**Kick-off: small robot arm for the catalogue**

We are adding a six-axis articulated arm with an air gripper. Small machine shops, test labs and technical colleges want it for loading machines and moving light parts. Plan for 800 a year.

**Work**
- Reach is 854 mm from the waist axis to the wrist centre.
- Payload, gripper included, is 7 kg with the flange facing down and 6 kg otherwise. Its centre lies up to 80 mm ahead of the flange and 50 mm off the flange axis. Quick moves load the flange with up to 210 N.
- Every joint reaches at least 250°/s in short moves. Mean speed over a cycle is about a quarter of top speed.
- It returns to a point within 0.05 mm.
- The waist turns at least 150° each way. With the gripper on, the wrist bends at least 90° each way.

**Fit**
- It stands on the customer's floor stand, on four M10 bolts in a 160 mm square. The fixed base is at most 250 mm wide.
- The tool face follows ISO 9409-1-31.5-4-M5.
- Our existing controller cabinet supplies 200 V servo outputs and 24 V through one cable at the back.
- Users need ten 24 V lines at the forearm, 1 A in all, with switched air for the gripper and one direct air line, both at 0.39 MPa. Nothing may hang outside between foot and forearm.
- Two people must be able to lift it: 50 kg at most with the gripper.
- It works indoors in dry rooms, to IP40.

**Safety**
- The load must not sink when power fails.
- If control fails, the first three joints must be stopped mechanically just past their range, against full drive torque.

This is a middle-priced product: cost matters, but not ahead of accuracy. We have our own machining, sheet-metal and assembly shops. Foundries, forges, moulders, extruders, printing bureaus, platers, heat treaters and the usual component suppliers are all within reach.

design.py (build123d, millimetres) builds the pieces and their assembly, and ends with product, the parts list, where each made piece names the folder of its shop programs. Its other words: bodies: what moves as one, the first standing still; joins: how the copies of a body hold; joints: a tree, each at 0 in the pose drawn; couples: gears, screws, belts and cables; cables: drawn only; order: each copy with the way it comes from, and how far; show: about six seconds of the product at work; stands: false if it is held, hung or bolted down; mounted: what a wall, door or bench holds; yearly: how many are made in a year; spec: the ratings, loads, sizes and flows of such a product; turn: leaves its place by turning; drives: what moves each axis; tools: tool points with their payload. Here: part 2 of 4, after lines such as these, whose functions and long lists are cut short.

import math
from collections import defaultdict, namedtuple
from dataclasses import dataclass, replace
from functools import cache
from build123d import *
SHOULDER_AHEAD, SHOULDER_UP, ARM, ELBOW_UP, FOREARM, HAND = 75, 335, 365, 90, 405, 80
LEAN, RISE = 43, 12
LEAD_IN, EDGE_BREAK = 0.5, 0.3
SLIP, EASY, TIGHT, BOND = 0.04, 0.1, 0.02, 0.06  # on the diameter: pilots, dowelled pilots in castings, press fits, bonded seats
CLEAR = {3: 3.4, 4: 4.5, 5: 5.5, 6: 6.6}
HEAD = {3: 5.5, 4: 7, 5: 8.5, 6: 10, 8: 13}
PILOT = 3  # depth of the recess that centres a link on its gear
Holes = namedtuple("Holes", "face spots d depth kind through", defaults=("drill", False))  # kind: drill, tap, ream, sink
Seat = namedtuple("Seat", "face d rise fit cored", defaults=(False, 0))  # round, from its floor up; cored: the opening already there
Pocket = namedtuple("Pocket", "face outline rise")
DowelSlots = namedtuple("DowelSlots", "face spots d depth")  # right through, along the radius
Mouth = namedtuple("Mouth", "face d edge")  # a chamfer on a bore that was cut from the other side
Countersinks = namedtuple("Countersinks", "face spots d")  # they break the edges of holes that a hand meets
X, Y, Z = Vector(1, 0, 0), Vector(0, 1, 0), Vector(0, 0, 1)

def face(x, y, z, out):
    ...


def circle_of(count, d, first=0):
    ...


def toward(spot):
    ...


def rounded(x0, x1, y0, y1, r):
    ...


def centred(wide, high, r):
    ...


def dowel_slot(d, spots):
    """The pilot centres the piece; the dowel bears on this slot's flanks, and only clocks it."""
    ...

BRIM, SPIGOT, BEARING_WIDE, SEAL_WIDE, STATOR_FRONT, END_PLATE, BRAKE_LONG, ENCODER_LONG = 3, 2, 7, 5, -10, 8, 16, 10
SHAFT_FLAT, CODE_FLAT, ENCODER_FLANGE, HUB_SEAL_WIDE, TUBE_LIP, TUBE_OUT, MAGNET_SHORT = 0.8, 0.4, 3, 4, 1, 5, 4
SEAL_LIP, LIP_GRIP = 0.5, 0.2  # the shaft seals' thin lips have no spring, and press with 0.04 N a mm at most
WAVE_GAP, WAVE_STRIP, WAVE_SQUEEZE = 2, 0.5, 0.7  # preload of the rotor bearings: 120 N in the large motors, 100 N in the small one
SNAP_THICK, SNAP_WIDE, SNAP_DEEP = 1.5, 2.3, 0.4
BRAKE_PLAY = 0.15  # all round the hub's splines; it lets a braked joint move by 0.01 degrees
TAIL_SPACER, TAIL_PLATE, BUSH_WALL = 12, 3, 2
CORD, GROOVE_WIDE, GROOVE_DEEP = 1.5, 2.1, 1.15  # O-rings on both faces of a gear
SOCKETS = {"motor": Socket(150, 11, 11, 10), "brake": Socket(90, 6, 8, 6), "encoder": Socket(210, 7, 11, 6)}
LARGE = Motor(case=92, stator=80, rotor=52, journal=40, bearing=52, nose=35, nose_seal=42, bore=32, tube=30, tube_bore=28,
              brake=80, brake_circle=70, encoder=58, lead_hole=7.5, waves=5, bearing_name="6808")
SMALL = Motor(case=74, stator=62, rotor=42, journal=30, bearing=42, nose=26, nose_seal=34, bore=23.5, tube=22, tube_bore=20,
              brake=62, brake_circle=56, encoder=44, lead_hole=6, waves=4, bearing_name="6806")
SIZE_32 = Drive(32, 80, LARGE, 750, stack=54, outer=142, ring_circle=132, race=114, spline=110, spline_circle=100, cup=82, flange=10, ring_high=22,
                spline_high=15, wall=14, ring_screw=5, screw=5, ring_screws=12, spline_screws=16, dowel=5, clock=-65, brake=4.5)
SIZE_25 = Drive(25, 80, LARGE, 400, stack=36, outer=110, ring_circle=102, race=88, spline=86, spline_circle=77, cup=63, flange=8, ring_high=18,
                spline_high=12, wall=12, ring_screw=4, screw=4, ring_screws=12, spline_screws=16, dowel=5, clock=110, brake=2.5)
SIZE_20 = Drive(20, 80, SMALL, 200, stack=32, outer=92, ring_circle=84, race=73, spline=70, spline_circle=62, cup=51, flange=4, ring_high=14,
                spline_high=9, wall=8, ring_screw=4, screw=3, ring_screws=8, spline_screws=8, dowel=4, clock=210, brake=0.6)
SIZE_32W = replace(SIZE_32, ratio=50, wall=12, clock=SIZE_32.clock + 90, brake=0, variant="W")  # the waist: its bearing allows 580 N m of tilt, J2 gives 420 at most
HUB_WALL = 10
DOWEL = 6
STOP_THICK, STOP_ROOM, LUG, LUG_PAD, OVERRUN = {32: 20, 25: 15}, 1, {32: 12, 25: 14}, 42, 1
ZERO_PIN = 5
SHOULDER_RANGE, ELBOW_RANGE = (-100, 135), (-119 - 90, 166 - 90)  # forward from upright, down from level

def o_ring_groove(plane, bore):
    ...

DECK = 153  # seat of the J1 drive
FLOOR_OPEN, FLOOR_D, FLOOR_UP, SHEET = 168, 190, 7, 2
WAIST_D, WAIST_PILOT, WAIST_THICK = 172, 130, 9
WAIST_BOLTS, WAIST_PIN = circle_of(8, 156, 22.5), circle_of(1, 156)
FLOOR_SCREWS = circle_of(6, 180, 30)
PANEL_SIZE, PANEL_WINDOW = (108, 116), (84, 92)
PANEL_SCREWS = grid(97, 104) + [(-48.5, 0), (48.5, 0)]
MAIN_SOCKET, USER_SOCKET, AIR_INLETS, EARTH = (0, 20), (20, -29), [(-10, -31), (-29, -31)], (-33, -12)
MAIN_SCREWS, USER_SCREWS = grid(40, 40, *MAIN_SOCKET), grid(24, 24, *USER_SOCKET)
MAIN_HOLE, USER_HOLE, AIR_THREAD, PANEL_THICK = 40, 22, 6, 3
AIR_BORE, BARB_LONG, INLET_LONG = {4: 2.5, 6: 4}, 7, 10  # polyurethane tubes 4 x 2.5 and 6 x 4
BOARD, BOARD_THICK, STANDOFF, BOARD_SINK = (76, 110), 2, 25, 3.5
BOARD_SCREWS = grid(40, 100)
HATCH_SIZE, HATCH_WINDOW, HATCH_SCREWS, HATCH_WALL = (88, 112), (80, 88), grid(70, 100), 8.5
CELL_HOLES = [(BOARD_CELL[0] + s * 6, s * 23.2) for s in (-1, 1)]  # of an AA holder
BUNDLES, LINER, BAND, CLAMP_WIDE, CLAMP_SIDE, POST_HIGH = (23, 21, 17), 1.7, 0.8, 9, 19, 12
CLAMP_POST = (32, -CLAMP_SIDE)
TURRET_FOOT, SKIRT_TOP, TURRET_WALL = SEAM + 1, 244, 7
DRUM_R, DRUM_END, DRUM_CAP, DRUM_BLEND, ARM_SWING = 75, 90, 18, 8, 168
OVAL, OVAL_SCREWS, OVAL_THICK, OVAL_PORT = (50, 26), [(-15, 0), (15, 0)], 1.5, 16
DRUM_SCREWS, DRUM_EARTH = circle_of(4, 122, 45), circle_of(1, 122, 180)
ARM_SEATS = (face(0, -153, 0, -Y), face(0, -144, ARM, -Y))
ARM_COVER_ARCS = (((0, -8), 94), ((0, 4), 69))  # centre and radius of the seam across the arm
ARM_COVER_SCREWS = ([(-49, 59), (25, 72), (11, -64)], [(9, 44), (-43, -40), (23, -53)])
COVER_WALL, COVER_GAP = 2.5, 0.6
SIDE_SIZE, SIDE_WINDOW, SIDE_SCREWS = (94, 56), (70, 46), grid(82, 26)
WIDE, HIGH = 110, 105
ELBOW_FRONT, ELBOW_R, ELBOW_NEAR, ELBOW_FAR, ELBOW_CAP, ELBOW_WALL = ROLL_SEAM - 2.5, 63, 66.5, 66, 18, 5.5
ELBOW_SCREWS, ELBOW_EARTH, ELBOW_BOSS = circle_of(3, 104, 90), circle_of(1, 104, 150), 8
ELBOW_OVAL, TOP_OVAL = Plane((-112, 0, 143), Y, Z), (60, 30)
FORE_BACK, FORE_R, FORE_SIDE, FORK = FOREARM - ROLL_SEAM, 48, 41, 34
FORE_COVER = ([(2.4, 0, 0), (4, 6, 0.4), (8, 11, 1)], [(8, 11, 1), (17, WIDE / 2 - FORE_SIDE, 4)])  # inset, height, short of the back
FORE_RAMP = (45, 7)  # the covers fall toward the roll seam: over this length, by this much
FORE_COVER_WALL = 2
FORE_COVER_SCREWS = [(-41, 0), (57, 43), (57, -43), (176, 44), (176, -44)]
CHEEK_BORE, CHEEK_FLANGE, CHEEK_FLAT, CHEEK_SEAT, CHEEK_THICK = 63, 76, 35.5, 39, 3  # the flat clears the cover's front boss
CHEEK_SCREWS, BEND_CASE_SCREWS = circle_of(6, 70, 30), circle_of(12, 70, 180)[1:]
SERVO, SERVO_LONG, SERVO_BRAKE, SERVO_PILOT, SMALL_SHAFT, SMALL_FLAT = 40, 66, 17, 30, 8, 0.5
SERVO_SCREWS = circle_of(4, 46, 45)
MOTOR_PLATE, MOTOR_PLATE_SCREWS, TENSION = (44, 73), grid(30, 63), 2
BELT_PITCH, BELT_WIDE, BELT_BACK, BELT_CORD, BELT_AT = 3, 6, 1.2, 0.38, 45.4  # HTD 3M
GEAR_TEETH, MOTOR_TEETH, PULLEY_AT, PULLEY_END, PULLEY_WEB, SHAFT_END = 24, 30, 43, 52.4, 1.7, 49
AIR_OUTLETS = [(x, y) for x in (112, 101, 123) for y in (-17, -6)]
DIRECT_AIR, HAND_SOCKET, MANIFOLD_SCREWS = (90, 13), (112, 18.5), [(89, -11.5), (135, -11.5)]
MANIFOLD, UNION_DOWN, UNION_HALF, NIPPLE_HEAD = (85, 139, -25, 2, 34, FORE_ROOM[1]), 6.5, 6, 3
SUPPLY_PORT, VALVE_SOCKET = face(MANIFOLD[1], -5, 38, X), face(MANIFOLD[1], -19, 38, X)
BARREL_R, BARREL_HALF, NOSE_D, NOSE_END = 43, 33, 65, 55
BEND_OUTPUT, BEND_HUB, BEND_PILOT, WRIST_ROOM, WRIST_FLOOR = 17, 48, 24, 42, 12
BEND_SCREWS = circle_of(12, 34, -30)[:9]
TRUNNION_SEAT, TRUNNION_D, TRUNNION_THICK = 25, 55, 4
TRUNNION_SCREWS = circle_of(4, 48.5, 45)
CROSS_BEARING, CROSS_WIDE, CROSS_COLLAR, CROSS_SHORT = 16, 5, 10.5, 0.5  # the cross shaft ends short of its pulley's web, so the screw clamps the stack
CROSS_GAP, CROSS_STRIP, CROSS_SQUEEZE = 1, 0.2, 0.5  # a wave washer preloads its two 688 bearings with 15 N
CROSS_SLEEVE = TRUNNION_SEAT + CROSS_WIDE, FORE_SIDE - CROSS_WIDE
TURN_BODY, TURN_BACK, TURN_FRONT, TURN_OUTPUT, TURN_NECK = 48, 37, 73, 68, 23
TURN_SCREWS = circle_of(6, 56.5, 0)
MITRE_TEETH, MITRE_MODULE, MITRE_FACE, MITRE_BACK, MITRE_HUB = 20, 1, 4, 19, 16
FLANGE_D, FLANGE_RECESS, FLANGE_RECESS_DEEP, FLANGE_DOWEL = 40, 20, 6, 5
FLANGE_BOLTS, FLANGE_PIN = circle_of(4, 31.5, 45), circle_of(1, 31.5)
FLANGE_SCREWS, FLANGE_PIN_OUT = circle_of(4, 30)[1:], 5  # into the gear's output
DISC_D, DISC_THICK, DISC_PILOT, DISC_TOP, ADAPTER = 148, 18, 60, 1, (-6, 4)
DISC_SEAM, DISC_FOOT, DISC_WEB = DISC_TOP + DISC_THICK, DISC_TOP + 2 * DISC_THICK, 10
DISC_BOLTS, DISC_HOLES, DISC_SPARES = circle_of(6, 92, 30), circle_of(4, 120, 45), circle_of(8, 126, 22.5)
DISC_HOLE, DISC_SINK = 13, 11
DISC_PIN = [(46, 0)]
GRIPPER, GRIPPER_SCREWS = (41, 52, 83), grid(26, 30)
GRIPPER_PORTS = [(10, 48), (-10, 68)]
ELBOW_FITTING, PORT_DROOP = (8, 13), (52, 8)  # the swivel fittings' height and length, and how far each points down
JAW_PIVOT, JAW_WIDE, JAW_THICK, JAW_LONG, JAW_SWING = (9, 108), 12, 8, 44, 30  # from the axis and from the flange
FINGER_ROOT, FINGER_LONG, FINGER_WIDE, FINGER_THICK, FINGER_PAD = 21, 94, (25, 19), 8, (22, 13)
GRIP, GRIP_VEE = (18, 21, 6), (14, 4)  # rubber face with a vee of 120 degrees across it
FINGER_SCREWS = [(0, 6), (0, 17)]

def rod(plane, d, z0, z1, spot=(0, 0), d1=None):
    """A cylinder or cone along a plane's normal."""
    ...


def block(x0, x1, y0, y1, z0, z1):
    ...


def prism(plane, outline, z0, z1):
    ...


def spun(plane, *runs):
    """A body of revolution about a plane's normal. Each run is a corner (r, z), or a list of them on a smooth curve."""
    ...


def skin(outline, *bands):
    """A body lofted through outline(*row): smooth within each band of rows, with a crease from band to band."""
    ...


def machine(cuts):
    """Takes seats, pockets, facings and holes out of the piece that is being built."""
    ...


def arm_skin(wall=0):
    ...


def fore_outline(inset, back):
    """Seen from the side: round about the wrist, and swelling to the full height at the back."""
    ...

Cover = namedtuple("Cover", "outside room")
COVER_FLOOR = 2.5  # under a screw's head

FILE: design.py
COVER_CREASE = 40  # where walls meet at more than this angle, the inside is rounded with half the wall


def creases(hollow):
    normals = defaultdict(list)
    for side in hollow.faces():
        for edge in side.edges():
            normals[edge].append(side.normal_at(edge @ 0.5))
    return [edge for edge, ways in normals.items() if (edge @ 0.5).Z > 0 and ways[0].get_angle(ways[-1]) > COVER_CREASE]


def cover_form(body, hollow, spots, screw, wall=COVER_WALL):
    """The outside with its screw wells, and the room beneath with the bosses round them."""
    well = HEAD[screw] + 0.8
    with BuildPart() as outside:
        add(body)
        add([rod(Plane.XY, well, COVER_FLOOR, 25, spot, well + 1) for spot in spots], mode=Mode.SUBTRACT)
        add([rod(Plane.XY, CLEAR[screw], 0, COVER_FLOOR, spot) for spot in spots], mode=Mode.SUBTRACT)
    with BuildPart() as room:
        add(hollow)
        if corners := creases(room.part):
            fillet(corners, wall / 2)
        add([rod(Plane.XY, well + 3, -2, 25, spot, well + 4.2) for spot in spots], mode=Mode.SUBTRACT)
    return Cover(outside.part, max(room.solids(), key=lambda s: s.volume))


def cover(form):
    with BuildPart() as piece:
        add(form.outside)
        add(form.room, mode=Mode.SUBTRACT)
    return piece.part


def arm_cover_form(end):
    centre, r = ARM_COVER_ARCS[end]
    here, d = ARM_SEATS[end].location.inverse(), 2 * (r - COVER_GAP)
    body = (here * arm_skin()) & rod(Plane.XY, d, 0, 20, centre, d - 1)
    hollow = (here * arm_skin(COVER_WALL)) & rod(Plane.XY, d - 2 * COVER_WALL, -1, 20, centre, d - 2 * COVER_WALL - 1)
    return cover_form(body, hollow, ARM_COVER_SCREWS[end], 4)


def cap_form(r, high, spots):
    """A domed lid on the far end of a drum."""
    def dome(w):
        return spun(Plane.XY, (0, -w), (r - w, -w), [(r - w - 0.4, high - 9), (r - 2.2 - 0.75 * w, high - 4.5 - 0.7 * w), (r - 7, high - 2.3 - w)],
                    [(r - 7, high - 2.3 - w), (r / 2, high - 0.7 - w), (0, high - w)])
    return cover_form(dome(0), dome(COVER_WALL), spots, 4)


def shoulder_cap_form():
    return cap_form(DRUM_R - 3, DRUM_CAP, DRUM_SCREWS)


def elbow_cap_form():
    return cap_form(ELBOW_R - 1.2, ELBOW_CAP, ELBOW_SCREWS)


def forearm_cover_form():
    def shell(w):
        run, fall = FORE_RAMP
        ramp = Plane((FORE_BACK - run, 0, WIDE / 2 - FORE_SIDE - w), Y, (fall, 0, run))
        return skin(lambda inset, z, short: Pos(0, 0, z - w) * fore_outline(inset + w * 0.85, FORE_BACK - short - w), *FORE_COVER) - rod(ramp, 200, 0, 20)
    return cover_form(shell(0), shell(FORE_COVER_WALL), FORE_COVER_SCREWS, 3, FORE_COVER_WALL)


def make_lower_arm_cover():
    return cover(arm_cover_form(0))


def make_upper_arm_cover():
    return cover(arm_cover_form(1))


def make_shoulder_cap():
    return cover(shoulder_cap_form())


def make_elbow_cap():
    return cover(elbow_cap_form())


def make_forearm_cover():
    return cover(forearm_cover_form())


# ---- Turned pieces: steps of (diameter, from, to) outside and inside, then what the mill adds, and grooves
Turned = namedtuple("Turned", "outside inside cuts grooves", defaults=((), (), ()))


def contour(steps, inner=False, edge=LEAD_IN):
    """The corners (r, z) of a stepped outside or bore, with a chamfer on each free edge."""
    way, points = -1 if inner else 1, []
    for k, (d, z0, z1) in enumerate(steps):
        a, b = (min(edge, max(way * (d - steps[j][0]) / 4, 0), (z1 - z0) / 4) if 0 <= j < len(steps) else min(edge, (z1 - z0) / 4) for j in (k - 1, k + 1))
        points += [(d / 2 - way * a, z0), (d / 2, z0 + a)] if a else [(d / 2, z0)]
        points += [(d / 2, z1 - b), (d / 2 - way * b, z1)] if b else [(d / 2, z1)]
    return points


def edge_break(shape):
    wall = (shape.outside[0][0] - shape.inside[0][0]) / 2 if shape.inside else math.inf
    return min(0.3 * wall, LEAD_IN)


def turned(shape):
    edge = edge_break(shape)
    bore = contour(shape.inside, True, edge) or [(0, shape.outside[0][1]), (0, shape.outside[-1][2])]
    with BuildPart() as piece:
        with BuildSketch(Plane.XZ):
            Polygon(*contour(shape.outside, False, edge), *bore[::-1], align=None)
        revolve(axis=Axis.Z)
        for d, z0, z1 in shape.grooves:
            add(spun(Plane.XY, (d / 2, z0), (d, z0), (d, z1), (d / 2, z1)), mode=Mode.SUBTRACT)
        machine(shape.cuts)
    return piece.part


def top(z):
    return face(0, 0, z, Z)


def under(z, spots, *more, **words):
    """Holes that are drilled upward, at spots as seen from above."""
    return Holes(face(0, 0, z, -Z), [(x, -y) for x, y in spots], *more, **words)


def flat(d, deep, z0, z1):
    """The flat on a shaft's end, milled from z1 down to z0."""
    return Pocket(face(0, 0, z0, Z * math.copysign(1, z1 - z0)), rounded(d / 2 - deep, d / 2 + 9, -14, 14, 4.1), abs(z1 - z0))


def motor_housing(d):
    """The front bearing slides in it (H6), against a wave washer."""
    m, lip, nose, seat = d.motor, d.flange + SPIGOT - SEAL_WIDE, d.flange + SPIGOT, -WAVE_GAP - BEARING_WIDE
    return Turned([(m.case - EASY, d.case_end, 0), (d.outer, 0, d.flange), (d.spline - SLIP, d.flange, nose)],
                  [(m.stator, d.case_end, STATOR_FRONT), (m.stator - 6, STATOR_FRONT, seat), (m.bearing + TIGHT / 2, seat, 0),
                   (m.bearing - 6, 0, lip), (m.bearing, lip, nose)],
                  [o_ring_groove(top(d.flange), d.spline + 2),
                   Holes(top(d.flange), d.ring_spots, CLEAR[d.ring_screw], d.flange, through=True),
                   Holes(top(d.flange), d.dowel_spot, d.dowel, d.flange, "ream", True),
                   under(d.case_end, circle_of(4, m.case_circle, d.clock + 45), 3, 10, "tap")])


def rotor_shaft(d):
    """Every seat ends at a shoulder: code disc, brake hub, rear journal (k5) with its snap ring, magnets, front journal (k5), seal track (h11), wave generator, nose."""
    m, front, end, rear = d.motor, d.spline_foot + 1, d.output + HUB_SEAL_WIDE - 1, d.case_end + PILOT
    journal, collar, groove = m.journal + TIGHT / 2, STATOR_FRONT - MAGNET_SHORT, rear - BEARING_WIDE
    brake = bool(d.brake)
    ends = [(m.code - SLIP, d.brake_end - 1), *[(m.hub + TIGHT, d.plate_end)] * brake, (journal, rear), (m.middle, collar), (m.middle + 3, collar + 3),
            (m.middle, -WAVE_GAP - BEARING_WIDE), (journal, -WAVE_GAP), (m.journal - EASY, front), (m.hub + 2 * TIGHT, d.output - 1), (m.nose, end)]
    return Turned([(size, z0, z1) for (size, z1), z0 in zip(ends, [d.tail, *(z for _, z in ends)])], [(m.bore, d.tail, end)],
                  [flat(m.hub, SHAFT_FLAT, front, d.output - 1), *[flat(m.hub, SHAFT_FLAT, d.plate_end, d.tail)] * brake, flat(m.code, CODE_FLAT, d.brake_end - 1, d.tail)],
                  [(m.journal - 2 * SNAP_DEEP, groove - SNAP_THICK - 0.05, groove)])


def end_plate(m):
    """The rear bearing locates the rotor: the retainer clamps its outer ring on this shoulder, whose bore (H7) takes the spigot of brake or encoder."""
    floor = PILOT - BEARING_WIDE
    return Turned([(m.case - 0.4, -END_PLATE, 0), (m.stator - SLIP, 0, PILOT)],
                  [(m.pilot, -END_PLATE, floor), (m.bearing + TIGHT / 2, floor, PILOT)],
                  [under(-END_PLATE, circle_of(4, m.case_circle, 45), CLEAR[3], END_PLATE, through=True),
                   under(-END_PLATE, m.brake_screws + m.tail_screws + m.retainer_screws, 3, END_PLATE + PILOT, "tap", True),
                   under(-END_PLATE, m.lead_way, m.lead_hole, END_PLATE + PILOT, through=True)])


def cable_tube(d):
    ends = d.back - TUBE_OUT, d.output + HUB_WALL - TUBE_LIP
    return Turned([(d.motor.tube, *ends)], [(d.motor.tube_bore, *ends)])


def waist_flange():
    d, m, lip = SIZE_32W, LARGE, HUB_WALL - TUBE_LIP
    rim = TURRET_FOOT - DECK - d.output
    return Turned([(WAIST_D, rim - WAIST_THICK, rim), (WAIST_PILOT - EASY, rim, HUB_WALL)],
                  [(d.spline, rim - WAIST_THICK, 0), (m.nose_seal, 0, HUB_SEAL_WIDE), (m.tube + BOND, HUB_SEAL_WIDE, lip), (m.tube_bore, lip, HUB_WALL)],
                  [o_ring_groove(face(0, 0, 0, -Z), d.cup + 2), Holes(top(HUB_WALL), d.spline_spots, CLEAR[d.screw], HUB_WALL, through=True),
                   Mouth(top(HUB_WALL), m.tube_bore, 0.8),
                   Pocket(face(0, WAIST_D / 2, rim + 0.5, -Z), centred(ZERO_PIN, 16, 2.1), WAIST_THICK + 0.5),
                   Holes(top(rim), WAIST_BOLTS, CLEAR[6], WAIST_THICK, through=True), Holes(top(rim), WAIST_PIN, DOWEL, WAIST_THICK, "ream", True)])


def trunnion():
    """Carries a 6805. The inner 688 is pressed onto its shoulder and takes the mitre gear's thrust; the outer one slides (H6) against a wave washer."""
    z, near, far = TRUNNION_SEAT + TRUNNION_THICK, CROSS_SLEEVE[0], CROSS_SLEEVE[1] - CROSS_GAP
    return Turned([(TRUNNION_D - SLIP, TRUNNION_SEAT, z), (28, z, FORK), (25 + TIGHT / 2, FORK, FORE_SIDE)],
                  [(CROSS_BEARING - TIGHT / 2, TRUNNION_SEAT, near), (13.5, near, far), (CROSS_BEARING + TIGHT / 2, far, FORE_SIDE)],
                  [Holes(top(z), TRUNNION_SCREWS, CLEAR[3], TRUNNION_THICK, through=True)])


def cheek_cap():  # the 6805's outer ring floats in it (H6), so that the J5 gear alone locates the wrist
    z = CHEEK_SEAT + CHEEK_THICK
    return Turned([(CHEEK_BORE - SLIP, FORK, CHEEK_SEAT), (CHEEK_FLANGE, CHEEK_SEAT, z), (48, z, z + 1)], [(37 + TIGHT / 2, FORK, z), (33, z, z + 1)],
                  [Pocket(top(CHEEK_SEAT - 0.3), rounded(-CHEEK_FLAT - 10, -CHEEK_FLAT, -20, 20, 4.1), CHEEK_THICK + 0.3),
                   Holes(top(z), CHEEK_SCREWS, CLEAR[3], CHEEK_THICK, through=True)])


def cross_shaft():
    end = SHAFT_END - CROSS_SHORT
    return Turned([(SMALL_SHAFT - TIGHT, 8, MITRE_BACK), (CROSS_COLLAR, MITRE_BACK, TRUNNION_SEAT), (SMALL_SHAFT + TIGHT / 4, TRUNNION_SEAT, end)], (),
                  [flat(SMALL_SHAFT, SMALL_FLAT, PULLEY_AT - CROSS_SHORT, end), flat(SMALL_SHAFT, SMALL_FLAT, MITRE_BACK - 1, 8), Holes(top(end), [(0, 0)], 3, 6, "tap")])


def tool_flange():
    """ISO 9409-1-31.5-4-M5; its face is z = 0."""
    back = TURN_OUTPUT - HAND
    return Turned([(FLANGE_D - TIGHT, back, 0)], [(12, back, -FLANGE_RECESS_DEEP), (FLANGE_RECESS, -FLANGE_RECESS_DEEP, 0)],
                  [Holes(top(0), FLANGE_BOLTS, 5, 8, "tap"), Holes(top(0), FLANGE_PIN, FLANGE_DOWEL, -back, "ream", True),
                   Holes(top(0), FLANGE_SCREWS, CLEAR[4], -back, through=True), Holes(top(0), FLANGE_SCREWS, 7.5, 6, "sink")])


def tool_adapter():
    return Turned([(DISC_PILOT - SLIP, *ADAPTER)], [(FLANGE_D, ADAPTER[0], 0), (FLANGE_RECESS, 0, ADAPTER[1])],
                  [Holes(top(ADAPTER[1]), FLANGE_BOLTS, CLEAR[5], ADAPTER[1], through=True), DowelSlots(top(ADAPTER[1]), FLANGE_PIN, FLANGE_DOWEL, ADAPTER[1])])


def upper_disc():
    web = DISC_WEB - ADAPTER[1]
    return Turned([(DISC_D, DISC_TOP, DISC_SEAM)], [(DISC_PILOT, DISC_TOP, ADAPTER[1]), (FLANGE_RECESS, ADAPTER[1], DISC_WEB), (DISC_PILOT, DISC_WEB, DISC_SEAM)],
                  [Holes(top(DISC_WEB), FLANGE_BOLTS, CLEAR[5], web, through=True), DowelSlots(top(DISC_WEB), FLANGE_PIN, FLANGE_DOWEL, web),
                   Holes(top(DISC_SEAM), DISC_BOLTS + DISC_SPARES, 6, DISC_THICK, "tap", True), Holes(top(DISC_SEAM), DISC_HOLES, DISC_HOLE, DISC_THICK, through=True),
                   Holes(top(DISC_SEAM), DISC_PIN, DOWEL, 6.5, "ream"),
                   *[Countersinks(face(0, 0, DISC_TOP, -Z), mirrored(spots), d) for spots, d in ((DISC_BOLTS + DISC_SPARES, 6), (DISC_HOLES, DISC_HOLE))]])


def lower_disc():
    return Turned([(DISC_PILOT - SLIP, DISC_SEAM - PILOT, DISC_SEAM), (DISC_D, DISC_SEAM, DISC_FOOT)], (),
                  [Holes(top(DISC_FOOT), DISC_BOLTS, CLEAR[6], DISC_THICK, through=True), Holes(top(DISC_FOOT), DISC_BOLTS, DISC_SINK, 7, "sink"),
                   Countersinks(top(DISC_FOOT), DISC_BOLTS, DISC_SINK), Holes(top(DISC_FOOT), GRIPPER_SCREWS, CLEAR[5], DISC_THICK, through=True),
                   under(DISC_SEAM - PILOT, GRIPPER_SCREWS, 10, 13, "sink"), under(DISC_SEAM, DISC_PIN, DOWEL, 6.5, "ream")])


def make_motor_housing_32():
    return turned(motor_housing(SIZE_32))


def make_motor_housing_25():
    return turned(motor_housing(SIZE_25))


def make_motor_housing_20():
    return turned(motor_housing(SIZE_20))


def make_rotor_shaft_32():
    return turned(rotor_shaft(SIZE_32))


def make_rotor_shaft_32w():
    return turned(rotor_shaft(SIZE_32W))


def make_rotor_shaft_25():
    return turned(rotor_shaft(SIZE_25))


def make_rotor_shaft_20():
    return turned(rotor_shaft(SIZE_20))


def make_cable_tube_32():
    return turned(cable_tube(SIZE_32))


def make_cable_tube_32w():
    return turned(cable_tube(SIZE_32W))


def make_cable_tube_25():
    return turned(cable_tube(SIZE_25))


def make_cable_tube_20():
    return turned(cable_tube(SIZE_20))


def make_end_plate_92():
    return turned(end_plate(LARGE))


def make_end_plate_74():
    return turned(end_plate(SMALL))


def make_waist_flange():
    return turned(waist_flange())


def make_trunnion():
    return turned(trunnion())


def make_cheek_cap():
    return turned(cheek_cap())


def make_cross_shaft():
    return turned(cross_shaft())


def make_tool_flange():
    return turned(tool_flange())


def make_tool_adapter():
    return turned(tool_adapter())


def make_upper_disc():
    return turned(upper_disc())


def make_lower_disc():
    return turned(lower_disc())


# ---- Flat pieces: the blank, its thickness, and the holes that are drilled afterwards
Flat = namedtuple("Flat", "blank thick cuts", defaults=((),))


def plate(shape):
    with BuildPart() as piece:
        extrude(shape.blank, shape.thick, dir=Z)
        machine(shape.cuts)
    return piece.part


def bottom_plate():
    with BuildSketch() as blank:
        Circle(FLOOR_D / 2)
        with Locations(FLOOR_SCREWS):
            Circle(CLEAR[4] / 2, mode=Mode.SUBTRACT)
    return Flat(blank.face(), SHEET, [Holes(top(SHEET), [CLAMP_POST], 4, SHEET, "tap", True)])


def battery_hatch():
    with BuildSketch() as blank:
        RectangleRounded(*HATCH_SIZE, 4)
        with Locations(HATCH_SCREWS):
            Circle(CLEAR[4] / 2, mode=Mode.SUBTRACT)
    return Flat(blank.face(), SHEET)


def elbow_hatch():
    with BuildSketch() as blank:
        RectangleRounded(*SIDE_SIZE, 14)
        with Locations(SIDE_SCREWS):
            Circle(CLEAR[4] / 2, mode=Mode.SUBTRACT)
    return Flat(blank.face(), SHEET)


def retainer(m):
    with BuildSketch() as blank:
        Circle(m.bearing / 2 + 3)
        with Locations(m.retainer_screws):
            Circle(4)
        fillet([v for v in blank.vertices() if abs(math.hypot(v.X, v.Y) - m.bearing / 2 - 3) < 0.01 and abs(v.Y) > 1], 2)
        Circle(m.bearing / 2 - 2, mode=Mode.SUBTRACT)
        with Locations(m.retainer_screws):
            Circle(CLEAR[3] / 2, mode=Mode.SUBTRACT)
    return Flat(blank.face(), SHEET)


U_TURN = 26  # radius of the harness where it enters and leaves a drive
TAIL_POST = (U_TURN, CLAMP_SIDE)


def tail_plate(m):
    """Carries the cable tube's bush and holds the three sockets; the large one also takes a harness clamp, and the harness passes its flat."""
    with BuildSketch() as blank:
        Circle(m.case / 2 - 0.5)
        with Locations((m.brake / 2 - 3, 0)):
            Rectangle(m.case, m.case, align=(Align.MIN, Align.CENTER), mode=Mode.SUBTRACT)
        fillet(blank.vertices().filter_by_position(Axis.X, m.brake / 2 - 4, m.brake / 2), 5)
        Circle(m.tube / 2 + BUSH_WALL, mode=Mode.SUBTRACT)
        with Locations(m.tail_screws):
            Circle(CLEAR[3] / 2, mode=Mode.SUBTRACT)
        for kind, socket in SOCKETS.items():
            with Locations(m.socket(kind)):
                RectangleRounded(socket.deep + 0.4, socket.wide + 0.4, 1, mode=Mode.SUBTRACT)
    return Flat(blank.face(), TAIL_PLATE, [Holes(top(TAIL_PLATE), [TAIL_POST], 4, TAIL_PLATE, "tap", True)] * (m is LARGE))


def stop_angle(d, span):
    """Half of what the stop block spans."""
    return 180 - (span[1] - span[0]) / 2 - OVERRUN - math.degrees((LUG[d.size] + d.stop_wide) / d.stop_circle)


def stop_bolts(d, span):
    return [(x, y) for x, y in d.ring_spots if abs(math.degrees(math.atan2(y, x))) < stop_angle(d, span)]


def stop_block(d, span):
    """A segment on the gear's outer ring, under its bolts; each end carries a buffer. The zero pin enters the top of the dowel's hole."""
    (x, y), = circle_of(1, 4 * d.outer, stop_angle(d, span))
    with BuildSketch() as blank:
        Circle((d.stop_circle + d.stop_wide) / 2)
        Circle((d.stop_circle - d.stop_wide) / 2, mode=Mode.SUBTRACT)
        Polygon((0, 0), (x, -y), (x, y), align=None, mode=Mode.INTERSECT)
    thick, bolts = STOP_THICK[d.size], stop_bolts(d, span)
    return Flat(blank.face(), thick, [Holes(top(thick), bolts, CLEAR[d.ring_screw], thick, through=True),
                                      Holes(top(thick), bolts, HEAD[d.ring_screw] + 0.5, d.ring_screw, "sink"),
                                      Holes(top(thick), d.dowel_spot, d.dowel, thick, "ream", True)])


def connector_plate():
    with BuildSketch() as blank:
        RectangleRounded(*PANEL_SIZE, 4)
        for spot, d in ((MAIN_SOCKET, MAIN_HOLE), (USER_SOCKET, USER_HOLE)):
            with Locations(spot):
                Circle(d / 2, mode=Mode.SUBTRACT)
        with Locations(PANEL_SCREWS):
            Circle(CLEAR[4] / 2, mode=Mode.SUBTRACT)
    taps = ((MAIN_SCREWS + USER_SCREWS, 3), ([EARTH], 4), (AIR_INLETS, AIR_THREAD))
    return Flat(blank.face(), PANEL_THICK, [Holes(top(PANEL_THICK), spots, d, PANEL_THICK, "tap", True) for spots, d in taps])


def oval_plate(size=OVAL):
    with BuildSketch() as blank:
        SlotOverall(*size)
        with Locations(OVAL_SCREWS):
            Circle(CLEAR[4] / 2, mode=Mode.SUBTRACT)
    return Flat(blank.face(), OVAL_THICK)


def motor_plate():  # its slots set the belt's tension
    with BuildSketch() as blank:
        RectangleRounded(*MOTOR_PLATE, 3)
        Circle(SERVO_PILOT / 2 + 0.15, mode=Mode.SUBTRACT)
        with Locations(SERVO_SCREWS):
            Circle(CLEAR[3] / 2, mode=Mode.SUBTRACT)
        with Locations(MOTOR_PLATE_SCREWS):
            SlotCenterToCenter(2 * TENSION, CLEAR[3], mode=Mode.SUBTRACT)
    return Flat(blank.face(), SHEET)


def battery_board():
    with BuildSketch() as blank:
        Rectangle(*BOARD)
        with Locations(BOARD_SCREWS):
            Circle(1.6, mode=Mode.SUBTRACT)
        with Locations(CELL_HOLES):
            Circle(1.3, mode=Mode.SUBTRACT)
    return Flat(blank.face(), BOARD_THICK)

def finger():
    """Its outer face is z = 0, and the gripping pad stands up at the tip."""
    (root, tip), (pad_long, high) = FINGER_WIDE, FINGER_PAD
    with BuildSketch() as blank:
        Polygon((-root / 2, 0), (root / 2, 0), (tip / 2, FINGER_LONG), (-tip / 2, FINGER_LONG), align=None)
        fillet(blank.vertices(), 2)
    return Flat(blank.face(), high, [Pocket(top(FINGER_THICK), rounded(-22, 22, -10, FINGER_LONG - pad_long, 7), high - FINGER_THICK),
                                     under(0, FINGER_SCREWS, CLEAR[4], FINGER_THICK, through=True), under(0, FINGER_SCREWS, 8, 4, "sink")])


def make_bottom_plate():
    return plate(bottom_plate())


def make_battery_hatch():
    return plate(battery_hatch())


def make_shoulder_stop():
    return plate(stop_block(SIZE_32, SHOULDER_RANGE))


def make_elbow_stop():
    return plate(stop_block(SIZE_25, ELBOW_RANGE))


def make_connector_plate():
    return plate(connector_plate())


def make_oval_plate():
    return plate(oval_plate())


def make_top_plate():
    return plate(oval_plate(TOP_OVAL))


def make_motor_plate():
    return plate(motor_plate())


def make_elbow_hatch():
    return plate(elbow_hatch())


def make_retainer_52():
    return plate(retainer(LARGE))


def make_retainer_42():
    return plate(retainer(SMALL))


def make_tail_plate_92():
    return plate(tail_plate(LARGE))


def make_tail_plate_74():
    return plate(tail_plate(SMALL))


def make_battery_board():
    return plate(battery_board())


def make_finger():
    return plate(finger())


def make_finger_pad():
    (wide, long, thick), (vee, deep) = GRIP, GRIP_VEE
    with BuildPart() as piece:
        with BuildSketch():
            RectangleRounded(wide, long, 2)
        extrude(amount=thick, taper=2)
        with BuildSketch(Plane.YZ):
            Polygon((0, thick - deep), (vee, thick + deep), (-vee, thick + deep), align=None)
        extrude(amount=wide, both=True, mode=Mode.SUBTRACT)
    return piece.part


# ---- Bought parts. Screws, pins, bearings, seals and belts have stock sizes. Gears, motors, brakes, encoders, valves, sockets
# and gripper have the sizes of their class, not those of a maker's drawing, and are ordered to the faces drawn here
def disc(d, z0, z1, spot=(0, 0)):
    return rod(Plane.XY, d, z0, z1, spot)


def discs(d, z0, z1, spots):
    return [disc(d, z0, z1, spot) for spot in spots]


def bought(solids, hollows=()):
    with BuildPart() as piece:
        for solid in solids:
            add(solid)
        for hollow in hollows:
            add(hollow, mode=Mode.SUBTRACT)
    return piece.part


def ring(outside, bore, z0, z1):
    return bought([disc(outside, z0, z1)], [disc(bore, z0, z1)])


def flatted(d, deep, z0, z1):
    return disc(d, z0, z1) - block(d / 2 - deep, d, -d, d, z0, z1)


def hexagon(across, z0, z1):
    return prism(Plane.XY, Face(Wire.make_polygon(circle_of(6, across / math.cos(math.pi / 6)))), z0, z1)


def make_cap_screw(d, length):
    r, key = HEAD[d] / 2, {3: 2.5, 4: 3, 5: 4, 6: 5, 8: 6, 10: 8}[d]
    return bought([spun(Plane.XY, (0, -length), (0.39 * d, -length), (d / 2, 0.12 * d - length), (d / 2, 0), (r, 0), (r, 0.9 * d), (0.9 * r, d), (0, d))],
                  [hexagon(key, 0.45 * d, d)])


def make_button_screw(d, length):
    r, high = 0.95 * d, 0.55 * d
    return bought([spun(Plane.XY, (0, -length), (0.39 * d, -length), (d / 2, 0.12 * d - length), (d / 2, 0), (r, 0),
                        [(r, 0.15 * high), (0.75 * r, 0.66 * high), (0.48 * r, high)], (0, high))], [hexagon(0.625 * d, 0.4 * high, high)])


def make_set_screw(d, length):
    return bought([spun(Plane.XY, (0, -length), (0.39 * d, -length), (d / 2, 0.12 * d - length), (d / 2, 0), (0, 0))], [hexagon(d / 2, -0.65 * d, 0)])


def make_dowel(d, length):
    r, c = d / 2, d / 10
    return bought([spun(Plane.XY, (0, 0), (r - c, 0), (r, c), (r, length - c), (r - c, length), (0, length))])


def ball_track(bore, outside, wide, play=0):
    d = bore + 0.32 * (outside - bore) + play
    return [disc(d, 0, wide), disc(d + (outside - bore) / 10, 0.4 * wide - play / 4, 0.6 * wide + play / 4)]


def make_inner_ring(bore, outside, wide):
    return bought(ball_track(bore, outside, wide), [disc(bore, 0, wide)])


def make_outer_ring(bore, outside, wide):
    return bought([disc(outside, 0, wide)], ball_track(bore, outside, wide, 0.1))


def make_shaft_seal(shaft, bore, wide):
    """At its free size: the rubber case over the bore's, the lip under the shaft's."""
    r, lip, root, edge = bore / 2 + 0.1, shaft / 2 - LIP_GRIP, shaft / 2 + 1, wide - 1
    return bought([spun(Plane.XY, (root, 0), (r, 0), (r, wide), (r - 1.2, wide), (r - 1.2, 1), (root + SEAL_LIP, 1), (lip + SEAL_LIP, edge + 0.3), (lip, edge), (root, 0.8))])


def make_o_ring(bore):
    return bought([Solid.make_torus((bore + CORD) / 2, CORD / 2)])


def make_wave_washer(bore, waves, wide=2.7, gap=WAVE_GAP, strip=WAVE_STRIP, squeeze=WAVE_SQUEEZE):
    """At its free height."""
    high, rim = gap + squeeze - strip, bore / 2 - 0.3

    def wave(r):
        points = [Vector(x, y, high / 2 * (1 + math.cos(k * math.pi / 4)) - squeeze / 2) for k, (x, y) in enumerate(circle_of(8 * waves, 2 * r))]
        return Edge.make_spline(points, periodic=True, parameters=list(range(len(points) + 1)))
    return bought([Solid.extrude(Face.make_surface_from_curves(wave(rim - wide), wave(rim)), Z * strip)])


def make_buffer(d):
    """A length of half-round strip, with its flat back on z = 0. The groove's round end holds it in on three sides."""
    long = d.stop_top - d.lug_top
    return bought([rod(Plane.XZ, d.stop_wide, -long / 2, long / 2)], [block(-d.stop_wide, d.stop_wide, -long, long, -d.stop_wide, 0)])


def make_snap_ring(m):
    bore = m.journal - 2 * SNAP_DEEP
    return bought([ring(bore + 2 * SNAP_WIDE, bore, -SNAP_THICK, 0)], [block(0, bore, -1.5, 1.5, -SNAP_THICK, 0)])


def make_tube_bush(m):
    """Its flange lies on the tail plate's back, z = 0."""
    outside = m.tube + 2 * BUSH_WALL
    return turned(Turned([(outside + 4, -1, 0), (outside + 2 * TIGHT, 0, TAIL_PLATE + 1)], [(m.tube + 2 * EASY, -1, TAIL_PLATE + 1)]))


def make_lead_bush(m):
    """Lines the end plate's hole for the stator's lead."""
    return ring(m.lead_hole + EASY, m.lead_hole - 1, -END_PLATE, PILOT)


def make_grommet(m):
    """Pushed onto a cable tube's free end, which stops at z = 0."""
    r, mouth = m.tube / 2, m.tube_bore / 2
    return bought([spun(Plane.XY, (mouth, 0), [(mouth, -0.5), (mouth + 0.45, -1.55), (mouth + 1.5, -2)], (r + 2, -2), (r + 2, 3), (r - 0.2, 3), (r - 0.2, 0))])


def make_hub_grommet():
    """Pushed into the mouth of a hub, z = 0, and rounds its edge."""
    r = LARGE.tube_bore / 2
    return bought([spun(Plane.XY, (r - 0.3, -6), (r + 0.2, -6), (r + 0.2, 0), (r + 4, 0), (r + 4, 1.5), [(r + 1, 1.5), (r - 0.4, 0.9), (r - 1, -0.5)], (r - 1, -3))])


def make_relief_bush():
    """Split; wrapped round the bundle and pushed into the tube's mouth, it grips the leads."""
    return bought([disc(SMALL.tube_bore + 0.4, -10, 0), disc(SMALL.tube_bore + 4, 0, 1)], [disc(BUNDLES[2], -10, 1)])


def make_stator(d):
    """As potted, with 1 of resin over both ends of the winding. The front bearing passes its bore with 0.5 a side."""
    ends = STATOR_FRONT - d.stack, STATOR_FRONT
    return turned(Turned([(d.motor.stator - BOND, *ends)], [(d.motor.rotor + 1, *ends)]))


def make_rotor(d):
    return ring(d.motor.rotor, d.motor.middle + BOND, STATOR_FRONT - d.stack + MAGNET_SHORT, STATOR_FRONT - MAGNET_SHORT)


def keyed_socket(kind, foot):
    """From its foot down through the tail plate; z = 0 is the brake's back."""
    _, deep, wide, out = SOCKETS[kind]
    mouth = -TAIL_SPACER - TAIL_PLATE - out
    hollow = prism(Plane.XY, centred(deep - 1.6, wide - 1.6, 0.5), mouth, mouth + 5) - block(-0.6, 0.6, wide / 2 - 1.8, wide, mouth, 0)
    return prism(Plane.XY, centred(deep, wide, 1), mouth, foot) - hollow


def make_motor_socket():
    """Takes the crimped ends of the stator's lead; its collar is caught between the encoder's flange and the tail plate."""
    _, deep, wide, _ = SOCKETS["motor"]
    return bought([keyed_socket("motor", -ENCODER_FLANGE), prism(Plane.XY, centred(deep, wide + 3, 1), -TAIL_SPACER, -ENCODER_FLANGE)])


def motor_spigot(m):
    return turned(Turned([(m.pilot - TIGHT, -1, SPIGOT)], [(m.hub + 7, -1, SPIGOT)]))


def make_brake(m):
    """From its face at z = 0 down; the friction disc runs in the gap, and the recess in its back centres the encoder."""
    body = bought([disc(m.brake, -BRAKE_LONG, 0), Pos(0, 0, -BRAKE_LONG) * m.socket("brake") * keyed_socket("brake", 0)],
                  [disc(m.hub + 9, -BRAKE_LONG, 0), disc(m.encoder + 1, -5.2, -2.8), *discs(CLEAR[3], -BRAKE_LONG, 0, m.brake_screws + m.tail_screws),
                   *discs(m.lead_hole, -BRAKE_LONG, 0, m.lead_way)])
    with BuildPart() as piece:
        add([body, motor_spigot(m)])
        machine([Seat(face(0, 0, PILOT - BRAKE_LONG, -Z), m.pilot, PILOT, True)])
    return piece.part


def splined(m, play):
    return bought([disc(m.hub + 5 + 2 * play, -10, 0),
                   *[Rot(0, 0, a) * block(-m.hub / 2 - 3.8 - play, m.hub / 2 + 3.8 + play, -2 - play, 2 + play, -10, -2) for a in range(0, 180, 45)]])


def make_brake_hub(m):
    return bought([splined(m, 0)], [flatted(m.hub, SHAFT_FLAT, -10, 0)])


def make_brake_disc(m):
    """It floats on the hub's splines."""
    return bought([disc(m.encoder, -5, -3)], [splined(m, BRAKE_PLAY)])


def make_encoder(m):
    _, deep, wide, _ = SOCKETS["brake"]
    return bought([disc(m.brake, -ENCODER_FLANGE, 0), disc(m.encoder, -ENCODER_LONG, 0), motor_spigot(m), m.socket("encoder") * keyed_socket("encoder", -1)],
                  [disc(m.hub + 4, -ENCODER_LONG, 0), disc(m.encoder - 4, -6.5, -3.5), *discs(CLEAR[3], -ENCODER_FLANGE, 0, m.brake_screws),
                   *discs(7, -ENCODER_FLANGE, 0, m.tail_screws), *discs(m.lead_hole, -ENCODER_FLANGE, 0, m.lead_way),
                   m.socket("brake") * block(-deep / 2 - 0.5, deep + 4, -wide / 2 - 0.5, wide / 2 + 0.5, -ENCODER_FLANGE, 0)])


def make_code_disc(m):
    """Its steel hub grows as the shaft does. It slips on against a shoulder, is driven by a flat and held by retaining compound."""
    return bought([disc(m.code + 5, 1 - ENCODER_LONG, -1), disc(m.encoder - 6, -5.5, -4.5)], [flatted(m.code, CODE_FLAT, -ENCODER_LONG, 0)])


def raceway(d, play, z0, z1):
    r, middle = d.race / 2 + play, d.flange + BRIM + d.ring_high / 2 + 1
    return spun(Plane.XY, (0, z0), (r, z0), (r, middle - 3), (r + 3, middle), (r, middle + 3), (r, z1), (0, z1))


def ring_holes(d):
    return [*discs(CLEAR[d.ring_screw], 0, d.ring_top, d.ring_spots), prism(Plane.XY, dowel_slot(d.dowel, d.dowel_spot), 0, d.ring_top)]


def make_flexspline(d):
    z = d.flange + BRIM
    return bought([disc(d.outer, d.flange, z), disc(d.cup, z, d.output - 1)], [disc(d.spline, d.flange, z - 0.6), disc(d.cup - 1.4, 0, d.output), *ring_holes(d)])


def make_roller_outer_ring(d):
    return bought([disc(d.outer, d.flange + BRIM, d.ring_top)], [raceway(d, 0.03, 0, d.output), *ring_holes(d)])


def make_roller_inner_ring(d):
    return bought([raceway(d, -0.03, d.spline_foot - d.ring_high, d.spline_foot)], [disc(d.cup + 3, 0, d.output), *discs(d.screw, 0, d.output, d.spline_spots)])


def make_circular_spline(d):
    return bought([disc(d.spline - SLIP, d.spline_foot, d.output)], [disc(d.cup + 0.2, 0, d.output), *discs(CLEAR[d.screw], 0, d.output, d.spline_spots)])


def make_wave_generator(d):
    z0, z1 = d.spline_foot + 1, d.output - 1
    return bought([disc(d.cup - 1.6, z0, z1)], [flatted(d.motor.hub, SHAFT_FLAT, z0, z1), ring(d.cup - 6, d.cup - 13, z1 - 1, z1)])


def make_bend_gear_case():
    z = CHEEK_SEAT + CHEEK_THICK
    return bought([disc(CHEEK_BORE - SLIP, BEND_OUTPUT + 2.5, z), Rot(0, 0, 180) * flatted(CHEEK_FLANGE, CHEEK_FLANGE / 2 - CHEEK_FLAT, CHEEK_SEAT, z)],
                  [disc(BEND_HUB + 0.1, 0, 30), disc(BEND_HUB + 6.1, 22.95, 27.05), disc(BEND_CUP + 0.2, 0, 38), disc(SMALL_SHAFT + 0.1, 0, z),
                   *discs(CLEAR[3], 0, z, BEND_CASE_SCREWS)])


BEND_CUP, BEND_TAPS = 43, [(x, -y) for x, y in BEND_SCREWS]


def make_bend_gear_output():
    return bought([turned(Turned([(BEND_PILOT - SLIP, BEND_OUTPUT - PILOT, BEND_OUTPUT), (BEND_HUB - SLIP, BEND_OUTPUT, 29)])), disc(BEND_HUB + 6, 23, 27), disc(BEND_CUP, 29, 37.5)],
                  [disc(BEND_CUP - 1, 31.9, 38), *discs(4, BEND_OUTPUT, BEND_OUTPUT + 9, BEND_TAPS)])


def pulley_seat():
    return flatted(SMALL_SHAFT, SMALL_FLAT, PULLEY_AT, SHAFT_END) - disc(3, SHAFT_END - 6, SHAFT_END)


def make_bend_gear_input():
    return bought([disc(BEND_CUP - 1.1, 32, 37.9), disc(SMALL_SHAFT, 37, PULLEY_AT), pulley_seat()])


def make_turn_gear_case():
    r = NOSE_D / 2
    return bought([disc(TURN_NECK - 1, MITRE_BACK + 2, TURN_BACK), disc(TURN_BODY - SLIP, TURN_BACK, NOSE_END),
                   spun(Plane.XY, (0, NOSE_END), (r, NOSE_END), (r, TURN_FRONT - 3), (r - 0.6, TURN_FRONT), (0, TURN_FRONT))],
                  [disc(FLANGE_D + 1, 55, TURN_FRONT), disc(46.1, 58.95, 63.05), disc(36.2, 41, 55), disc(SMALL_SHAFT + 0.1, 0, 41),
                   *discs(CLEAR[3], NOSE_END, TURN_FRONT, TURN_SCREWS), *discs(6, NOSE_END + 10, TURN_FRONT, TURN_SCREWS),
                   [toward(s) * block(r - 4, r + 1, -2.5, 2.5, NOSE_END + 10, TURN_FRONT) for s in TURN_SCREWS]])


def make_turn_gear_output():
    return bought([disc(FLANGE_D, 56, TURN_OUTPUT), disc(46, 59, 63), disc(36, 41.5, 56), disc(12 - SLIP, TURN_OUTPUT, TURN_OUTPUT + PILOT)],
                  [disc(35, 41, 47.1), *discs(4, TURN_OUTPUT - 8, TURN_OUTPUT, FLANGE_SCREWS), prism(top(TURN_OUTPUT), dowel_slot(FLANGE_DOWEL, FLANGE_PIN), -FLANGE_PIN_OUT - 0.5, 0)])


def make_turn_gear_input():
    return bought([disc(34.9, 41.1, 47), disc(SMALL_SHAFT, MITRE_BACK, 42), flatted(SMALL_SHAFT - TIGHT, SMALL_FLAT - TIGHT / 2, 8, MITRE_BACK)])


MITRE_SCREW = face(MITRE_HUB / 2, 0, MITRE_BACK - 3.5, X)


def make_mitre_gear():
    """The apex of its pitch cone is the origin."""
    r, s = MITRE_TEETH * MITRE_MODULE / 2, math.sqrt(0.5)
    cone, pressure = r / s, math.radians(20)
    small, root, tip = 1 - MITRE_FACE / cone, cone - 1.25 * MITRE_MODULE, cone + MITRE_MODULE

    def flank(rho, side, k):
        angle = math.acos(min(cone * math.cos(pressure) / rho, 1))
        half = (math.pi * MITRE_MODULE / 4 - 0.04) / cone + math.tan(pressure) - pressure - math.tan(angle) + angle
        return Vector(rho * math.cos(half) * s, side * rho * math.sin(half), 2 * r - rho * math.cos(half) * s) * k

    def section(k):
        left, right = ([flank(rho, side, k) for rho in (root - 0.4, cone, tip)] for side in (1, -1))
        return Wire([Edge.make_three_point_arc(*left), Edge.make_line(left[2], right[2]), Edge.make_three_point_arc(*right[::-1]), Edge.make_line(right[0], left[0])])

    tooth, heel = Solid.make_loft([section(small), section(1)], True), (root * s, 2 * r - root * s)
    toe = [v * (small - 0.02) for v in heel]
    body = spun(Plane.XY, (0, toe[1]), tuple(toe), (heel[0] * 1.03, heel[1] * 1.03), (MITRE_HUB / 2, 12.6), (MITRE_HUB / 2, MITRE_BACK), (0, MITRE_BACK))
    return bought([body, [Rot(0, 0, 360 * k / MITRE_TEETH) * tooth for k in range(MITRE_TEETH)]], [disc(SMALL_SHAFT, 0, MITRE_BACK), rod(MITRE_SCREW, 3, -6, 1)])


SERVO_SOCKETS, SERVO_LEADS = {"motor": 22, "encoder": -7}, SERVO / 2 + 3.5


def make_wrist_motor():
    h, back = SERVO / 2, FORE_SIDE - SERVO_LONG
    return bought([prism(Plane.XY, rounded(-h, h, -h, h, 2), back, FORE_SIDE), disc(SERVO_PILOT, FORE_SIDE, FORE_SIDE + 2.5), disc(SERVO - 1, back - SERVO_BRAKE, back),
                   *[block(-6, 6, -h - 6.5, -h, z - 8, z + 8) for z in SERVO_SOCKETS.values()]],
                  [disc(18.1, -8.1, 33.1), disc(SMALL_SHAFT + 0.1, 0, FORE_SIDE + 3), *discs(3, FORE_SIDE - 8, FORE_SIDE, SERVO_SCREWS)])


def make_wrist_motor_rotor():
    return bought([disc(18, -8, 33), disc(SMALL_SHAFT, 33, PULLEY_AT), pulley_seat()])


def tip_radius(teeth):
    return teeth * BELT_PITCH / math.tau - BELT_CORD


def make_pulley(teeth, rims=False):
    """Grooves to ISO 13050 H3M. A screw in the shaft's end draws the flatted bore home."""
    r, track = tip_radius(teeth), (BELT_AT - 0.2, BELT_AT + BELT_WIDE + 0.2)
    flank = [(0, 1.2), (0.06, 1.05), (0.2, 0.97), (0.43, 0.91)]  # below the tips, beside the groove's middle
    edges = []
    for k in range(teeth):
        at = lambda deep, side: Vector(*circle_of(1, 2 * (r - deep), 360 * k / teeth + math.degrees(side / (r - deep)))[0])
        a, b = ([at(deep, way * side) for deep, side in flank] for way in (-1, 1))
        pitch = math.tau * r / teeth
        edges += [Edge.make_three_point_arc(*a[:3]), Edge.make_line(a[2], a[3]), Edge.make_three_point_arc(a[3], at(1.2, 0), b[3]), Edge.make_line(b[3], b[2]),
                  Edge.make_three_point_arc(*b[2::-1]), Edge.make_three_point_arc(b[0], at(0, pitch / 2), at(0, pitch - flank[0][1]))]
    toothed = prism(Plane.XY, Face(Wire(edges)), *(track if rims else (PULLEY_AT, PULLEY_END)))
    return bought([toothed, *[disc(2 * r + 2.4, PULLEY_AT + 1, track[0]), disc(2 * r + 2.4, track[1], PULLEY_END)] * rims],
                  [flatted(SMALL_SHAFT, SMALL_FLAT, PULLEY_AT, SHAFT_END), disc(CLEAR[3], PULLEY_AT, PULLEY_END), disc(6.5, SHAFT_END + PULLEY_WEB, PULLEY_END)])


def make_belt(centres):
    def outline(back):
        r0, r1 = tip_radius(GEAR_TEETH) + back, tip_radius(MOTOR_TEETH) + back
        sin = (r1 - r0) / centres
        a, b, c, d = (Vector(x - r * sin, side * r * math.sqrt(1 - sin ** 2)) for x, r, side in ((0, r0, 1), (0, r0, -1), (centres, r1, -1), (centres, r1, 1)))
        return Wire([Edge.make_three_point_arc(a, (-r0, 0), b), Edge.make_line(b, c), Edge.make_three_point_arc(c, (centres + r1, 0), d), Edge.make_line(d, a)])
    return bought([prism(Plane.XY, Face(outline(BELT_BACK), [outline(0)]), BELT_AT, BELT_AT + BELT_WIDE)])


def make_panel_socket(hole, barrel, long, screws, poles):
    spots = [(x - (screws[0][0] + screws[2][0]) / 2, y - (screws[0][1] + screws[2][1]) / 2) for x, y in screws]
    h = spots[2][0] + 4
    return bought([prism(Plane.XY, rounded(-h, h, -h, h, 3), 0, 3), disc(barrel, 3, long), disc(hole - 1, -20, 0)],
                  [ring(barrel - 4, barrel - 8, 8, long) - block(-1, 1, 0, barrel, 0, long), disc(barrel - 8, long - 3, long), *discs(CLEAR[3], 0, 3, spots),
                   discs(1.6, 8, long, [pole for count, d in poles for pole in circle_of(count, d)])])


def make_air_fitting():
    return bought([disc(5, -4, 0), hexagon(8, 0, 4), disc(7.6, 4, 10), disc(8.6, 10, 12)], [disc(4, 6, 12), disc(2.5, -4, 6)])


def make_air_elbow():
    """It swivels on its stem; the tube leaves along x."""
    side = face(0, 0, ELBOW_FITTING[0], X)
    return bought([disc(5, -4, 0), hexagon(8, 0, 3), disc(8, 3, 12), rod(side, 7.6, 0, ELBOW_FITTING[1] - 2), rod(side, 8.6, ELBOW_FITTING[1] - 2, ELBOW_FITTING[1])],
                  [rod(side, 4, 6, ELBOW_FITTING[1]), rod(side, 2, 0, 6), disc(2.5, -4, ELBOW_FITTING[0] + 1.5)])


def barb(root, tube):
    """A stem whose ridge stretches the tube's bore by a quarter."""
    r = AIR_BORE[tube] / 2
    return spun(root, (0, 0), (1.08 * r, 0), (1.08 * r, BARB_LONG - 3), (1.25 * r, BARB_LONG - 3), (r - 0.05, BARB_LONG), (0, BARB_LONG))


def barb_bore(tube):
    return AIR_BORE[tube] - 0.7


def make_air_inlet(tube):
    return bought([disc(AIR_THREAD, -INLET_LONG, 0), barb(face(0, 0, -INLET_LONG, -Z), tube), hexagon(12, 0, 6), disc(11, 6, 18)],
                  [disc(6, 8, 18), disc(barb_bore(tube), -INLET_LONG - BARB_LONG, 8)])


def make_supply_nipple():
    return bought([disc(5, -4, 0), hexagon(7, 0, NIPPLE_HEAD), barb(top(NIPPLE_HEAD), 4)], [disc(barb_bore(4), -4, NIPPLE_HEAD + BARB_LONG)])


def make_air_union():
    """Its shoulder, z = 0, lies under the forearm's roof."""
    h, root = UNION_HALF, face(UNION_HALF, 0, -UNION_DOWN, X)
    return bought([block(-h, h, -h, h, -11, 0), disc(10, 0, 13.5), barb(root, 6)], [disc(6, 3, 13.5), disc(4, -9, 3), rod(root, barb_bore(6), -h, BARB_LONG)])


def make_air_plug(d):
    return bought([disc(d + 2 * TIGHT, -6, 0), disc(8, 0, 2)])


def clamp_loop(bundle):
    """The middle of a clamp's loop, seen from under its screw."""
    return face(0, CLAMP_SIDE, bundle / 2 + LINER + BAND, X)


def make_cable_clamp(bundle):  # the screw draws its two tabs together
    loop, w = clamp_loop(bundle), CLAMP_WIDE / 2
    return bought([rod(loop, bundle + 2 * (LINER + BAND), -w, w), block(-w, w, -w, CLAMP_SIDE, 0, 2 * BAND)], [rod(loop, bundle + 2 * LINER, -w, w), disc(CLEAR[4], 0, 2)])


def make_clamp_liner(bundle):  # as squeezed on the leads
    loop, w = clamp_loop(bundle), CLAMP_WIDE / 2 + 0.5
    return bought([rod(loop, bundle + 2 * LINER, -w, w)], [spun(loop, (0, -w), [(bundle / 2 + 0.8, -w), (bundle / 2, 0), (bundle / 2 + 0.8, w)], (0, w))])


def make_clamp_post():
    return bought([hexagon(7, 0, POST_HIGH), disc(4, -5, 0)], [disc(4, 3, POST_HIGH)])


def make_earth_lug():
    return bought([disc(8.5, 0, 0.8), block(-2, 2, 0, 12, 0, 0.8), block(-2, 2, 7, 12, 0, 3.6)], [disc(4.3, 0, 1)])


def make_nut(d, across, high):
    return bought([hexagon(across, 0, high)], [disc(d, 0, high)])


def make_hand_socket():
    return bought([disc(16, -9, 0), hexagon(20, 0, 3), disc(18, 3, 15)], [disc(13, 8, 15) - block(-1, 1, 5, 7, 0, 15)])


def make_socket_cap():
    return bought([spun(Plane.XY, (0, 7), (13, 7), (13, 16), (11.5, 18), (0, 18))], [disc(18, 7, 15), discs(2, 7, 18, circle_of(12, 27))])


def make_valve_manifold():
    """A gallery leads from the supply port to each valve; the valves exhaust into the forearm."""
    foot, z = MANIFOLD[4:]
    feeds = [(x, MANIFOLD_SCREWS[0][1]) for x, _ in AIR_OUTLETS[::2]]
    corner = (MANIFOLD[1] - 9, MANIFOLD_SCREWS[0][1], SUPPLY_PORT.origin.Z)
    return bought([block(*MANIFOLD)], [*discs(3, z - 7, z, MANIFOLD_SCREWS), *discs(5, z - 5.5, z, AIR_OUTLETS), *discs(2.5, foot, z, AIR_OUTLETS),
                                       rod(SUPPLY_PORT, 5, -5, 0), rod(SUPPLY_PORT, 3, -11, 0), rod(face(*corner, Y), 2.5, 0, SUPPLY_PORT.origin.Y - corner[1]),
                                       rod(face(*corner, -X), 3, -2, 32), *discs(2.5, foot, corner[2], feeds), prism(VALVE_SOCKET, centred(9, 5, 0.5), -4, 0)])


def make_solenoid_valve():
    z = MANIFOLD[4]
    return bought([block(-5, 5, -22, -1, z - 11, z), block(-4.5, 4.5, -29, 6, z - 10.5, z - 1)])


def make_gripper_body():
    (w, d, long), (y, z) = GRIPPER, JAW_PIVOT
    end, slot = DISC_FOOT + long, JAW_WIDE / 2 + 0.05
    with BuildPart() as piece:
        extrude(top(DISC_FOOT) * rounded(-w / 2, w / 2, -d / 2, d / 2, 3), long)
        add(block(-slot, slot, -d, d, end - 40, end), mode=Mode.SUBTRACT)
        add([block(-2, 2, s * d / 2 - 3, s * d / 2 + 3, DISC_FOOT, end) for s in (-1, 1)], mode=Mode.SUBTRACT)
        add([block(s * w / 2 - 7, s * w / 2 + 7, -d, d, end - 5, end) for s in (-1, 1)], mode=Mode.SUBTRACT)
        add([rod(Plane.YZ, 4, -w / 2 - 0.5, w / 2 + 0.5, (s * y, z)) for s in (-1, 1)])
        add(discs(5, DISC_FOOT, DISC_FOOT + 10, GRIPPER_SCREWS), mode=Mode.SUBTRACT)
        add([rod(face(x, d / 2, h, Y), 5, -5, 0) for x, h in GRIPPER_PORTS], mode=Mode.SUBTRACT)
    return piece.part


def make_gripper_rod():
    """The piston rod's yoke and its two cross pins, seen through the slot."""
    z = DISC_FOOT + GRIPPER[2] - 40
    return bought([disc(9, z, z + 6), block(-4, 4, -18, 18, z + 5, z + 19), *[rod(Plane.YZ, 4, -JAW_WIDE / 2, JAW_WIDE / 2, (s * 15, z + 12)) for s in (-1, 1)]])


def make_gripper_jaw():
    """About its pivot; the finger lies on its +y side."""
    w, t = JAW_WIDE / 2, JAW_THICK / 2
    return bought([rod(Plane.YZ, 14, -w, w), block(-w, w, -t, t, 0, JAW_LONG)],
                  [rod(Plane.YZ, 4.06, -w, w), *[rod(face(x, t, FINGER_ROOT + z, Y), 4, -JAW_THICK, 0) for x, z in FINGER_SCREWS]])


# ---- Where every copy sits, what it moves with, and when it is put in
AT_ARM = Pos(-SHOULDER_AHEAD, 0, SHOULDER_UP) * Rot(0, LEAN, 0)
AT_ELBOW = AT_ARM * Pos(0, 0, ARM) * Rot(0, RISE - LEAN, 0)
AT_FOREARM = AT_ELBOW * Pos(-FOREARM, 0, ELBOW_UP)
AT_WRIST = AT_FOREARM * Rot(0, -RISE, 0)
AT_NOSE = AT_WRIST * face(0, 0, 0, -Z).location
AT_FLANGE = AT_NOSE * Pos(0, 0, HAND)
AT = {"base": Pos(), "turret": Pos(), "upper arm": AT_ARM, "elbow housing": AT_ELBOW, "forearm": AT_FOREARM, "wrist": AT_WRIST, "flange": AT_FLANGE}
FAR, NEAR = face(0, 0, 0, Y).location, face(0, 0, 0, -Y).location
GEAR_PARTS = ("Wave generator", "Flexspline", "Roller outer ring", "Roller inner ring", "Circular spline")

places, bodies, catalogue = defaultdict(list), defaultdict(list), {}
joins, joints, couples, drives, order = [], [], [], [], []
benches = [order]


def up(z):
    return Pos(0, 0, z)


def along(place, way=1):
    return [round(v * way, 6) for v in place.z_axis.direction]


def spot(place):
    return [round(v, 4) for v in place.position]


def copy(piece, body, place):
    places[piece].append(place)
    bodies[body].append(f"{piece}-{len(places[piece])}")
    return bodies[body][-1]


def put(names, place, travel):
    """One step of the order: the copies come in along the z of that place, from behind if travel is negative."""
    benches[-1].append({"put": names if isinstance(names, list) else [names], "from": along(place, math.copysign(1, travel)), "travel": abs(travel)})
    return names


def fit(piece, body, place, travel, *held):
    """A copy that is put in along its own z; held: the copy that holds it, and how."""
    name = put(copy(piece, body, place), place, travel)
    if held:
        joins.append([name, *held])
    return name


def begin(name, *first):
    """Starts a group that is built on the bench."""
    benches[-1].append({"group": name, "steps": [{"put": list(first)}]})
    benches.append(benches[-1][-1]["steps"])
    return first[0]


def finish(place, travel):
    benches.pop()
    put("@" + benches[-1][-1]["group"], place, travel)


def screws(d, length, body, place, spots, kind="Cap screw"):
    """Cap screws are of class 12.9; every screw is set with medium threadlocker."""
    piece = f"{kind} M{d}x{length}"
    catalogue[piece] = {"bought": {"Cap screw": "ISO4762", "Button screw": "ISO7380", "Set screw": "ISO4026"}[kind] + f" M{d}x{length}"}
    if kind == "Button screw" or (d, length) in ((8, 12), (3, 16)):
        catalogue[piece]["finish"] = "stainless steel" if kind == "Button screw" else "zinc steel"
    return put([copy(piece, body, place * Pos(*s)) for s in spots], place, length + 8)
